Subject: Drop-in ball transfer units for our packing tables

Hello,

We build packing benches and conveyor crossings where people push and turn cartons, sheets and small pallets by hand. We need a ball transfer unit without a bolt flange, to be set ball up by the dozen in a table top. We expect to use 200,000 a year. It is a cheap, everyday item, and a worn one is replaced whole.

Each unit must carry 300 N. At that load a sideways push of 15 N per unit should move the goods, in any direction and with no delay when the direction changes.

Our table tops are already tooled. Each unit sits in a flat-floored pocket 51.2 mm across, with a 10 mm hole through the middle of the floor. On some tables a plate holds the units down; its holes are 44.1 mm, with a 2.5 mm chamfer underneath. The top of the ball must be 30 mm above the pocket floor, within 0.5 mm, to run level with our conveyors. It must stand at least 6 mm above the rest of the unit, because carton bottoms sag. Please stay under 180 g each, as the tops are lifted off by hand.

The halls are dusty with cardboard fibre, and the tables are wiped down wet. Some units will also go ball down as castors under light display stands, at 100 N each. Nothing may fall out when a unit is turned over.

Production will be at our sheet-metal pressing works. They have no grinding, and the assembly bench has no time to adjust anything.

Regards,
Purchasing, packing tables

## Design

The email fixes the outside almost completely: a 51.2 mm pocket, a 44.1 mm hole in the hold-down plate, and a ball crown 30 mm above the floor. What is left to me is how a ball turns freely under 300 N inside that space, and how pressed sheet holds it all together. I rate the unit at 334 N (75 lb), 11% over the request.

**What the ball runs on**

The simplest unit is a ball in a plain greased bowl. Even at a friction coefficient of 0.1, 300 N needs a push of about 30 N, twice the limit. The ball has to roll on smaller balls.

Height settles the sizes. With the bowl's back on the pocket floor, the crown stands at the sheet thickness, plus one small ball, plus the load ball's diameter. With 1.5 mm sheet, 1/8 inch (3.175 mm) support balls and a 1 inch (25.4 mm) load ball, that is 30.08 mm. With 5/32 inch support balls it is 30.9 mm, over the limit. With 3/32 inch balls I would need about 140 to cover the same area (80 × (3.175/2.381)²), all to be counted in. So I take 1 inch on 1/8 inch and put the ball centre at 17.4 mm, which gives a crown at 30.1 mm.

A cage would keep the small balls apart, but it would also stop them circulating. They travel at about half the surface speed of the load ball, so they soon reach the rim on one side and must come back from the other. I leave them loose: 80 balls in one layer, which lie as five rings of 6, 12, 17, 21 and 24 at 14° steps. The steps are 3.5 mm along the path, so there is a little slack between rings.

**Letting them come back**

The bowl's loaded part has a radius of 15.875 mm, the load ball's radius plus one small ball. If that radius ran up to the rim, the returning balls would still be in contact on both sides and would drag. Above 52° from the bottom the bowl therefore opens to a 24 mm radius. The gap is 0.05 mm wider at 60° and 0.27 mm wider at 70°, so balls there are free and are pushed round by those behind.

When the load ball turns about the vertical, a ball at the very bottom would only spin on the spot, so a hollow 0.1 mm deep unloads it. The drain goes there too. A round 1.5 mm hole would be plugged by the first ball to sit on it. A slot of 4 × 1.5 mm cannot be: a ball sinks only 0.19 mm between its long edges, and part of the length stays open.

**Carrying the bowl over a hole**

The obvious support is the bowl's own back, but that lands on the table's 10 mm hole. So the rim folds over, at 2.5 mm outside radius, and runs down as a skirt that stands on the pocket floor. Less its notches, the skirt's edge has about 150 mm², so 334 N gives 2.2 MPa. A flat coined on the bowl's back keeps it 0.3 mm off the floor.

A cup turned from bar would do the same job, but, left solid underneath, it would weigh about 110 g against 40 g for the pressing and take the unit to some 220 g. It also needs chips cut 200,000 times a year. I draw the cup from 1.5 mm DC01, reverse draw it, coin the bowl, then pierce, notch and trim. Case hardening follows, 0.3 mm deep, because bare soft sheet would dent under the balls. With no grinding available, the coined surface is the running surface. The cup is zinc plated and then baked to drive out hydrogen.

**Housing and closure**

The hold-down plate's 44.1 mm hole gives a body of 43.6 mm. A lip of 50.8 mm lies in the pocket, and its 2.4 mm bend fits inside the plate's chamfer. The housing is drawn from 0.9 mm DC01, with a 10 mm shoulder and a top at 22.7 mm. Its opening is pierced at 24.4 mm, 1 mm under the ball. The seated ball clears the edge by 0.27 mm and is stopped after 0.86 mm of lift.

The cup's skirt is 41.65 mm in a 41.8 mm bore. That 0.15 mm of play covers two pressings, the movement in hardening, and the zinc. It rules out a press fit as the fastening. Curling the housing's edge under the skirt is no use either: that edge is needed outside as the lip, and the curl would lift the skirt off the floor.

So I notch the skirt's edge in four places, 6.5 mm wide and 5 mm high. Chisels in the closing die shave metal up from the housing's bore to form a lug in each notch, 4 mm wide, 1 mm high and 0.5 mm proud. The lugs have flat faces under a round skirt, so they reach 0.39 mm under its metal on average. If a unit hangs on its lip, they bear on 4 × 4 × 0.39 = 6.2 mm², or about 1.2 kN at 200 MPa, over three times the rating. The shaving leaves 0.6 mm of wall there.

**Roof and seal**

Turned over, the small balls would run off the cup into the space under the housing's shoulder. A washer of 1 mm DC01, coned at 30°, roofs the track. Its 26.2 mm bore passes the load ball with about 0.45 mm to spare, far less than a small ball. The cone centres on the cup's folded rim, and its edge is nipped under the housing's shoulder, so it needs no fixing of its own.

Against fibre I put a ring of soft open-cell polyurethane foam between washer and shoulder. A moulded lip seal would need its own tool and would press harder. The foam is die cut flat, 3 mm thick, and takes the shape of its room when the housing closes. It touches the ball over a band 1.4 mm high. At 5 kPa that is under 0.6 N of contact force, so the drag hardly counts against 15 N.

**Bought parts and assembly**

All 81 balls are hardened carbon steel. It costs less than stainless, AISI 440C, but the load ball is bare and will rust under wet wiping if it is not dried and oiled. The load ball is grade 1000. The small ones are grade 200 from one lot, so that they share the load.

The cup stands on the closing die with its notches over the chisels. The small balls are counted in with a few drops of light oil; grease would hold dirt and stall them. The load ball follows and is turned until the bed lies in one layer. Then come washer, foam ring and housing. One stroke brings the lip level with the skirt's edge, nips the washer and raises the lugs.

**Check against the email**

- 300 N: to be tested. About two dozen small balls should carry at once, and I estimate 40 to 57 N on the worst at 334 N, or 3.2 to 3.6 GPa on the race. That leaves little reserve for dropped goods.
- 15 N push: to be tested; I estimate 2 to 10 N.
- Any direction, no delay: met; nothing swivels.
- Pocket and plate: met, with 0.4 mm and 0.5 mm of play on diameter.
- Crown at 30 ± 0.5 mm: met at 30.1 mm nominal; press scatter has to be gauged.
- Ball 6 mm proud: met, 7.4 mm.
- Under 180 g: met, 151 g.
- Ball down at 100 N: to be tested. The small balls fall away from the bowl's floor and only about six carry. I estimate 48 N on the worst, similar to the upright case. The full rating would dent the race, so ball down the unit is limited to a third of it.
- Nothing falls out: met, by the opening and the washer's gap.
- Dust: to be tested.
- Wet wiping: not met as drawn, because the bare load ball rusts unless it is dried and oiled after each wipe. Unless the buyer agrees to do that, the balls must change to stainless. The race is only plated with the rest of the cup, and that zinc will wear; a wet test must show before release whether the race then rusts.
- No grinding, no adjustment: met.
- Cheap: not costed. There are three pressings, one foam ring and 81 stock balls in carbon steel.

design.py (build123d, millimetres) builds the pieces and their assembly, and ends with product, the parts list, where each made piece names the folder of its shop programs. Its other words: bodies: what moves as one, the first standing still; joins: how the copies of a body hold; joints: a tree, each at 0 in the pose drawn; order: each copy with the way it comes from, and how far; show: about six seconds of the product at work; set: formed after fitting; carries: the load of its use; yearly: how many are made in a year; spec: the ratings, loads, sizes and flows of such a product.

FILE: design.py
"""Flangeless ball transfer unit: a 1 inch ball on a bed of small balls in a pressed steel cup."""
from math import acos, cos, degrees, radians, tan

from build123d import *


# Balls: hardened carbon steel; the load ball ABMA grade 1000, the small ones grade 200 so that they share the load
BALL_D = 25.4
BALL_Z = 17.4
SUPPORT_D = 3.175  # 1/8 inch
SUPPORT_ROWS = (6, 12, 17, 21, 24)  # 80 balls in one layer, from the bottom up
ROW_PITCH = 14  # degrees up the bowl
RATED_LOAD = 334  # newtons (75 lb)

# Housing
HOUSING_T = 0.9
HOUSING_H = 22.7
BODY_D = 43.6
SHOULDER_R = 10
LIP_D = 50.8
LIP_BEND_R = 2.4
OPENING_D = 24.4  # clears the seated ball and traps it when it lifts
BORE_R = BODY_D / 2 - HOUSING_T

# Cup
CUP_T = 1.5
SKIRT_PLAY = 0.15  # on the diameter, for the scatter of two pressings, the quench and the zinc
SKIRT_D = 2 * BORE_R - SKIRT_PLAY
RACE_R = BALL_D / 2 + SUPPORT_D
RACE_ANGLE = 52  # the loaded zone, in degrees from the bottom
RELIEF_R = 24  # above that the bowl opens, so the balls run back unloaded along the rim
FOLD_R = 2.5  # outside of the fold from bowl to skirt
DIMPLE_R, DIMPLE_DEPTH = 6, 0.1  # coined hollow that unloads a ball at dead centre
FLOOR_GAP = 0.3  # under a flat coined on the back of the bowl
DRAIN_L, DRAIN_W = 4, 1.5  # a slot: support balls roll across it and cannot shut it
NOTCHES = 4  # in the skirt's edge, for the housing's lugs
NOTCH_W, NOTCH_H, NOTCH_R = 6.5, 5, 1

# Lugs: chisels on the closing die shave the housing's bore from below and curl the metal into the notches
LUG_W, LUG_H, LUG_REACH = 4, 1, 0.5
SHAVE_DEPTH = 0.3

# Retaining washer
WASHER_T = 1
WASHER_D = 40.8  # its rim is nipped between the cup's fold and the housing's shoulder
WASHER_BORE = 26.2
WASHER_CONE = 30  # degrees; the cone centres itself on the cup's fold
WASHER_H = 5  # from its rim up to the rounded seat for the seal
WASHER_BEND_R = 2

# Seal: soft open-cell polyurethane foam (5 kPa at 40%), drawn as cut, so it overlaps what squeezes it:
# washer and shoulder take a quarter off its thickness, and the load ball presses the lower edge of its bore back by 0.3
SEAL_T = 3
SEAL_D, SEAL_BORE = 30.4, 24.4
SEAL_SINK = 0.6  # the share of the squeeze that is drawn at the seat

# Centres of the cup's three arcs, as (radius, height)
RACE_CENTRE = Vector(0, BALL_Z)
RELIEF_CENTRE = RACE_CENTRE + Vector(0, RELIEF_R - RACE_R).rotate(Axis.Z, RACE_ANGLE)
RIM_LEAN = degrees(acos((SKIRT_D / 2 - FOLD_R - RELIEF_CENTRE.X) / (RELIEF_R + FOLD_R)))
FOLD_CENTRE = RELIEF_CENTRE + Vector(RELIEF_R + FOLD_R, 0).rotate(Axis.Z, -RIM_LEAN)

# The washer's underside is tangent to the fold
WASHER_SLOPE = tan(radians(WASHER_CONE))
WASHER_SEAT = FOLD_CENTRE + Vector(0, FOLD_R).rotate(Axis.Z, -WASHER_CONE)
WASHER_Z = WASHER_SEAT.Y - (WASHER_D / 2 - WASHER_SEAT.X) * WASHER_SLOPE
SEAL_Z = WASHER_Z + WASHER_H - SEAL_SINK


def drawn_housing(flange_d):
    """The housing as it leaves the draw die: a closed dome on a flange."""
    wall, top = BODY_D / 2, HOUSING_H
    roof = top - HOUSING_T
    with BuildPart() as shell:
        with BuildSketch(Plane.XZ):
            with BuildLine():
                outside = FilletPolyline((flange_d / 2, HOUSING_T), (wall, HOUSING_T), (wall, top), (0, top),
                                         radius=[LIP_BEND_R, SHOULDER_R])
                inside = FilletPolyline((flange_d / 2, 0), (BORE_R, 0), (BORE_R, roof), (0, roof),
                                        radius=[LIP_BEND_R + HOUSING_T, SHOULDER_R - HOUSING_T])
                Line(outside @ 0, inside @ 0)
                Line(outside @ 1, inside @ 1)
            make_face()
        revolve(axis=Axis.Z)
    return shell.part


def open_housing():
    """The housing as it goes over the cup: trimmed and pierced, its bore still plain."""
    with BuildPart() as housing:
        add(drawn_housing(LIP_D))
        Hole(OPENING_D / 2)
    return housing.part


def make_housing():
    """The housing as staked: each lug stands at the top of the groove that its metal came from."""
    lug_z = NOTCH_H - LUG_H
    with BuildPart() as housing:
        add(open_housing())
        with BuildSketch(Plane.XY.offset(lug_z)) as chisels:
            with PolarLocations(BORE_R - LUG_REACH, NOTCHES):
                Rectangle(LUG_REACH + HOUSING_T, LUG_W, align=(Align.MIN, Align.CENTER))
            Circle(BORE_R + SHAVE_DEPTH, mode=Mode.INTERSECT)
        extrude(chisels.sketch, amount=-lug_z, mode=Mode.SUBTRACT)
        extrude(chisels.sketch, amount=LUG_H)
    return housing.part


def drawn_cup():
    """The cup as it leaves the draw die: a dimpled bowl of two radii, folded over into a skirt."""
    with BuildPart() as shell:
        with BuildSketch(Plane.XZ):
            with BuildLine():
                for depth in (0, CUP_T):  # upper and lower face of the sheet
                    CenterArc(RACE_CENTRE, RACE_R + depth, -90, RACE_ANGLE)
                    CenterArc(RELIEF_CENTRE, RELIEF_R + depth, RACE_ANGLE - 90, 90 - RACE_ANGLE - RIM_LEAN)
                    fold = CenterArc(FOLD_CENTRE, FOLD_R - depth, 0, 180 - RIM_LEAN)
                    Line(fold @ 0, (SKIRT_D / 2 - depth, 0))
                PolarLine((0, BALL_Z - RACE_R), CUP_T, -90)
                PolarLine((SKIRT_D / 2, 0), CUP_T, 180)
            make_face()
        revolve(axis=Axis.Z)
        Cylinder(RACE_R, 2 * FLOOR_GAP, mode=Mode.SUBTRACT)
        with Locations((0, 0, BALL_Z - RACE_R - DIMPLE_DEPTH + DIMPLE_R)):
            Sphere(DIMPLE_R, mode=Mode.SUBTRACT)
    return shell.part


def make_cup():
    with BuildPart() as cup:
        add(drawn_cup())
        with BuildSketch():
            SlotOverall(DRAIN_L, DRAIN_W)
        extrude(amount=BALL_Z, mode=Mode.SUBTRACT)
        with BuildSketch(*[place * Plane.YZ.location for place in PolarLocations(BORE_R, NOTCHES)]):
            RectangleRounded(NOTCH_W, 2 * NOTCH_H, NOTCH_R)
        extrude(amount=-2 * CUP_T, mode=Mode.SUBTRACT)
    return cup.part


def coned_disc(d):
    """The washer as it leaves the coning die: a cone with a closed, flat top."""
    rim = Vector(d / 2, (WASHER_D - d) / 2 * WASHER_SLOPE)
    with BuildPart() as disc:
        with BuildSketch(Plane.XZ):
            with BuildLine():
                for rise in (0, WASHER_T):  # lower and upper face of the sheet
                    edge = rim + Vector(0, rise / cos(radians(WASHER_CONE)))
                    top = WASHER_H - WASHER_T + rise
                    knee = edge + Vector(-1 / WASHER_SLOPE, 1) * (top - edge.Y)
                    FilletPolyline(edge, knee, (0, top), radius=WASHER_BEND_R + rise)
                Line(rim, edge)
                PolarLine((0, WASHER_H), WASHER_T, -90)
            make_face()
        revolve(axis=Axis.Z)
    return disc.part


def make_retaining_washer():
    """Roofs the ball track, carries the seal, and stops the cup against the housing's shoulder."""
    with BuildPart() as washer:
        add(coned_disc(WASHER_D))
        Hole(WASHER_BORE / 2)
    return washer.part


def make_seal():
    """A flat foam ring that wipes the load ball."""
    with BuildPart() as seal:
        with BuildSketch():
            Circle(SEAL_D / 2)
            Circle(SEAL_BORE / 2, mode=Mode.SUBTRACT)
        extrude(amount=SEAL_T)
    return seal.part


def make_load_ball():
    with BuildPart() as ball:
        Sphere(BALL_D / 2)
    return ball.part


def make_support_ball():
    with BuildPart() as ball:
        Sphere(SUPPORT_D / 2)
    return ball.part


def support_places():
    """Rings of small balls round the underside of the load ball."""
    places = []
    for row, count in enumerate(SUPPORT_ROWS, 1):
        centre = RACE_CENTRE - Vector(0, (BALL_D + SUPPORT_D) / 2).rotate(Axis.Z, row * ROW_PITCH)
        places += [Pos(Z=centre.Y) * place for place in PolarLocations(centre.X, count)]
    return places


if __name__ == "__main__":
    support_ball = make_support_ball()
    assembly = Compound(children=[
        Location((0, 0, 0)) * make_cup(),  # Cup-1
        *[place * support_ball for place in support_places()],  # Support ball
        Location((0, 0, BALL_Z)) * make_load_ball(),  # Load ball-1
        Location((0, 0, WASHER_Z)) * make_retaining_washer(),  # Retaining washer-1
        Location((0, 0, SEAL_Z)) * make_seal(),  # Seal-1
        Location((0, 0, 0)) * make_housing(),  # Housing-1
    ])

SUPPORT_BALLS = [f"Support ball-{n + 1}" for n in range(sum(SUPPORT_ROWS))]
ORBIT_RATIO = BALL_D / (BALL_D + 2 * RACE_R)  # turns of the bed for one turn of the load ball
CENTRED = {"at": [0, 0, BALL_Z], "axis": [0, 0, 1]}
FROM_ABOVE = {"from": [0, 0, 1], "travel": 35}

product = {
    "name": "Flangeless ball transfer unit",
    "yearly": 200000,
    "pieces": {
        "Housing": {"folder": "housing", "material": "steel DC01", "finish": "zinc steel", "set": True},
        "Cup": {"folder": "cup", "material": "steel DC01", "finish": "zinc steel"},
        "Retaining washer": {"folder": "retaining_washer", "material": "steel DC01", "finish": "zinc steel"},
        "Seal": {"folder": "seal", "material": "foam", "finish": "black foam"},
        "Load ball": {"bought": f"BALL {BALL_D}", "finish": "chrome"},  # polished, unplated carbon steel
        "Support ball": {"bought": f"BALL {SUPPORT_D}"},  # grade 200, from one lot, lightly oiled
    },
    "bodies": {
        "frame": ["Cup-1", "Housing-1", "Retaining washer-1", "Seal-1"],
        "load ball": ["Load ball-1"],
        "ball bed": SUPPORT_BALLS,
    },
    "joins": [["Housing-1", "Cup-1", "stake"]],
    "joints": [
        # the load ball turns without end about every axis; one turn each way is listed
        {"name": "ball", "type": "ball", "on": "frame", "moves": "load ball", **CENTRED, "range": [-360, 360]},
        {"name": "orbit", "type": "hinge", "on": "frame", "moves": "ball bed", **CENTRED},
    ],
    "order": [
        {"put": ["Cup-1"]},
        {"put": SUPPORT_BALLS, **FROM_ABOVE},
        {"put": ["Load ball-1"], **FROM_ABOVE},
        {"put": ["Retaining washer-1"], **FROM_ABOVE},
        {"put": ["Seal-1"], **FROM_ABOVE},
        {"put": ["Housing-1"], **FROM_ABOVE},
    ],
    "show": [
        {"move": {"ball.tilt": 360}, "seconds": 2},
        {"move": {"ball.lean": 360}, "seconds": 2},
        {"move": {"ball.turn": 360, "orbit": 360 * ORBIT_RATIO}, "seconds": 2},
    ],
    "carries": [{"on": ["Load ball-1"], "newtons": RATED_LOAD}],
    "spec": {
        "size": [LIP_D, LIP_D, BALL_Z + BALL_D / 2],
        "grams": 151,
        # trade sizes, to no public standard; the pocket's floor carries skirt and lip, and is open under the drain
        "mates": [["Housing-1", f"round lip {LIP_D} in a flat pocket with a central drain"],
                  ["Housing-1", f"body {BODY_D} through a clamp plate"]],
        "loads": [{"on": "Load ball-1", "newtons": RATED_LOAD, "way": [0, 0, -1], "at": [0, 0, BALL_Z + BALL_D / 2]}],
    },
}
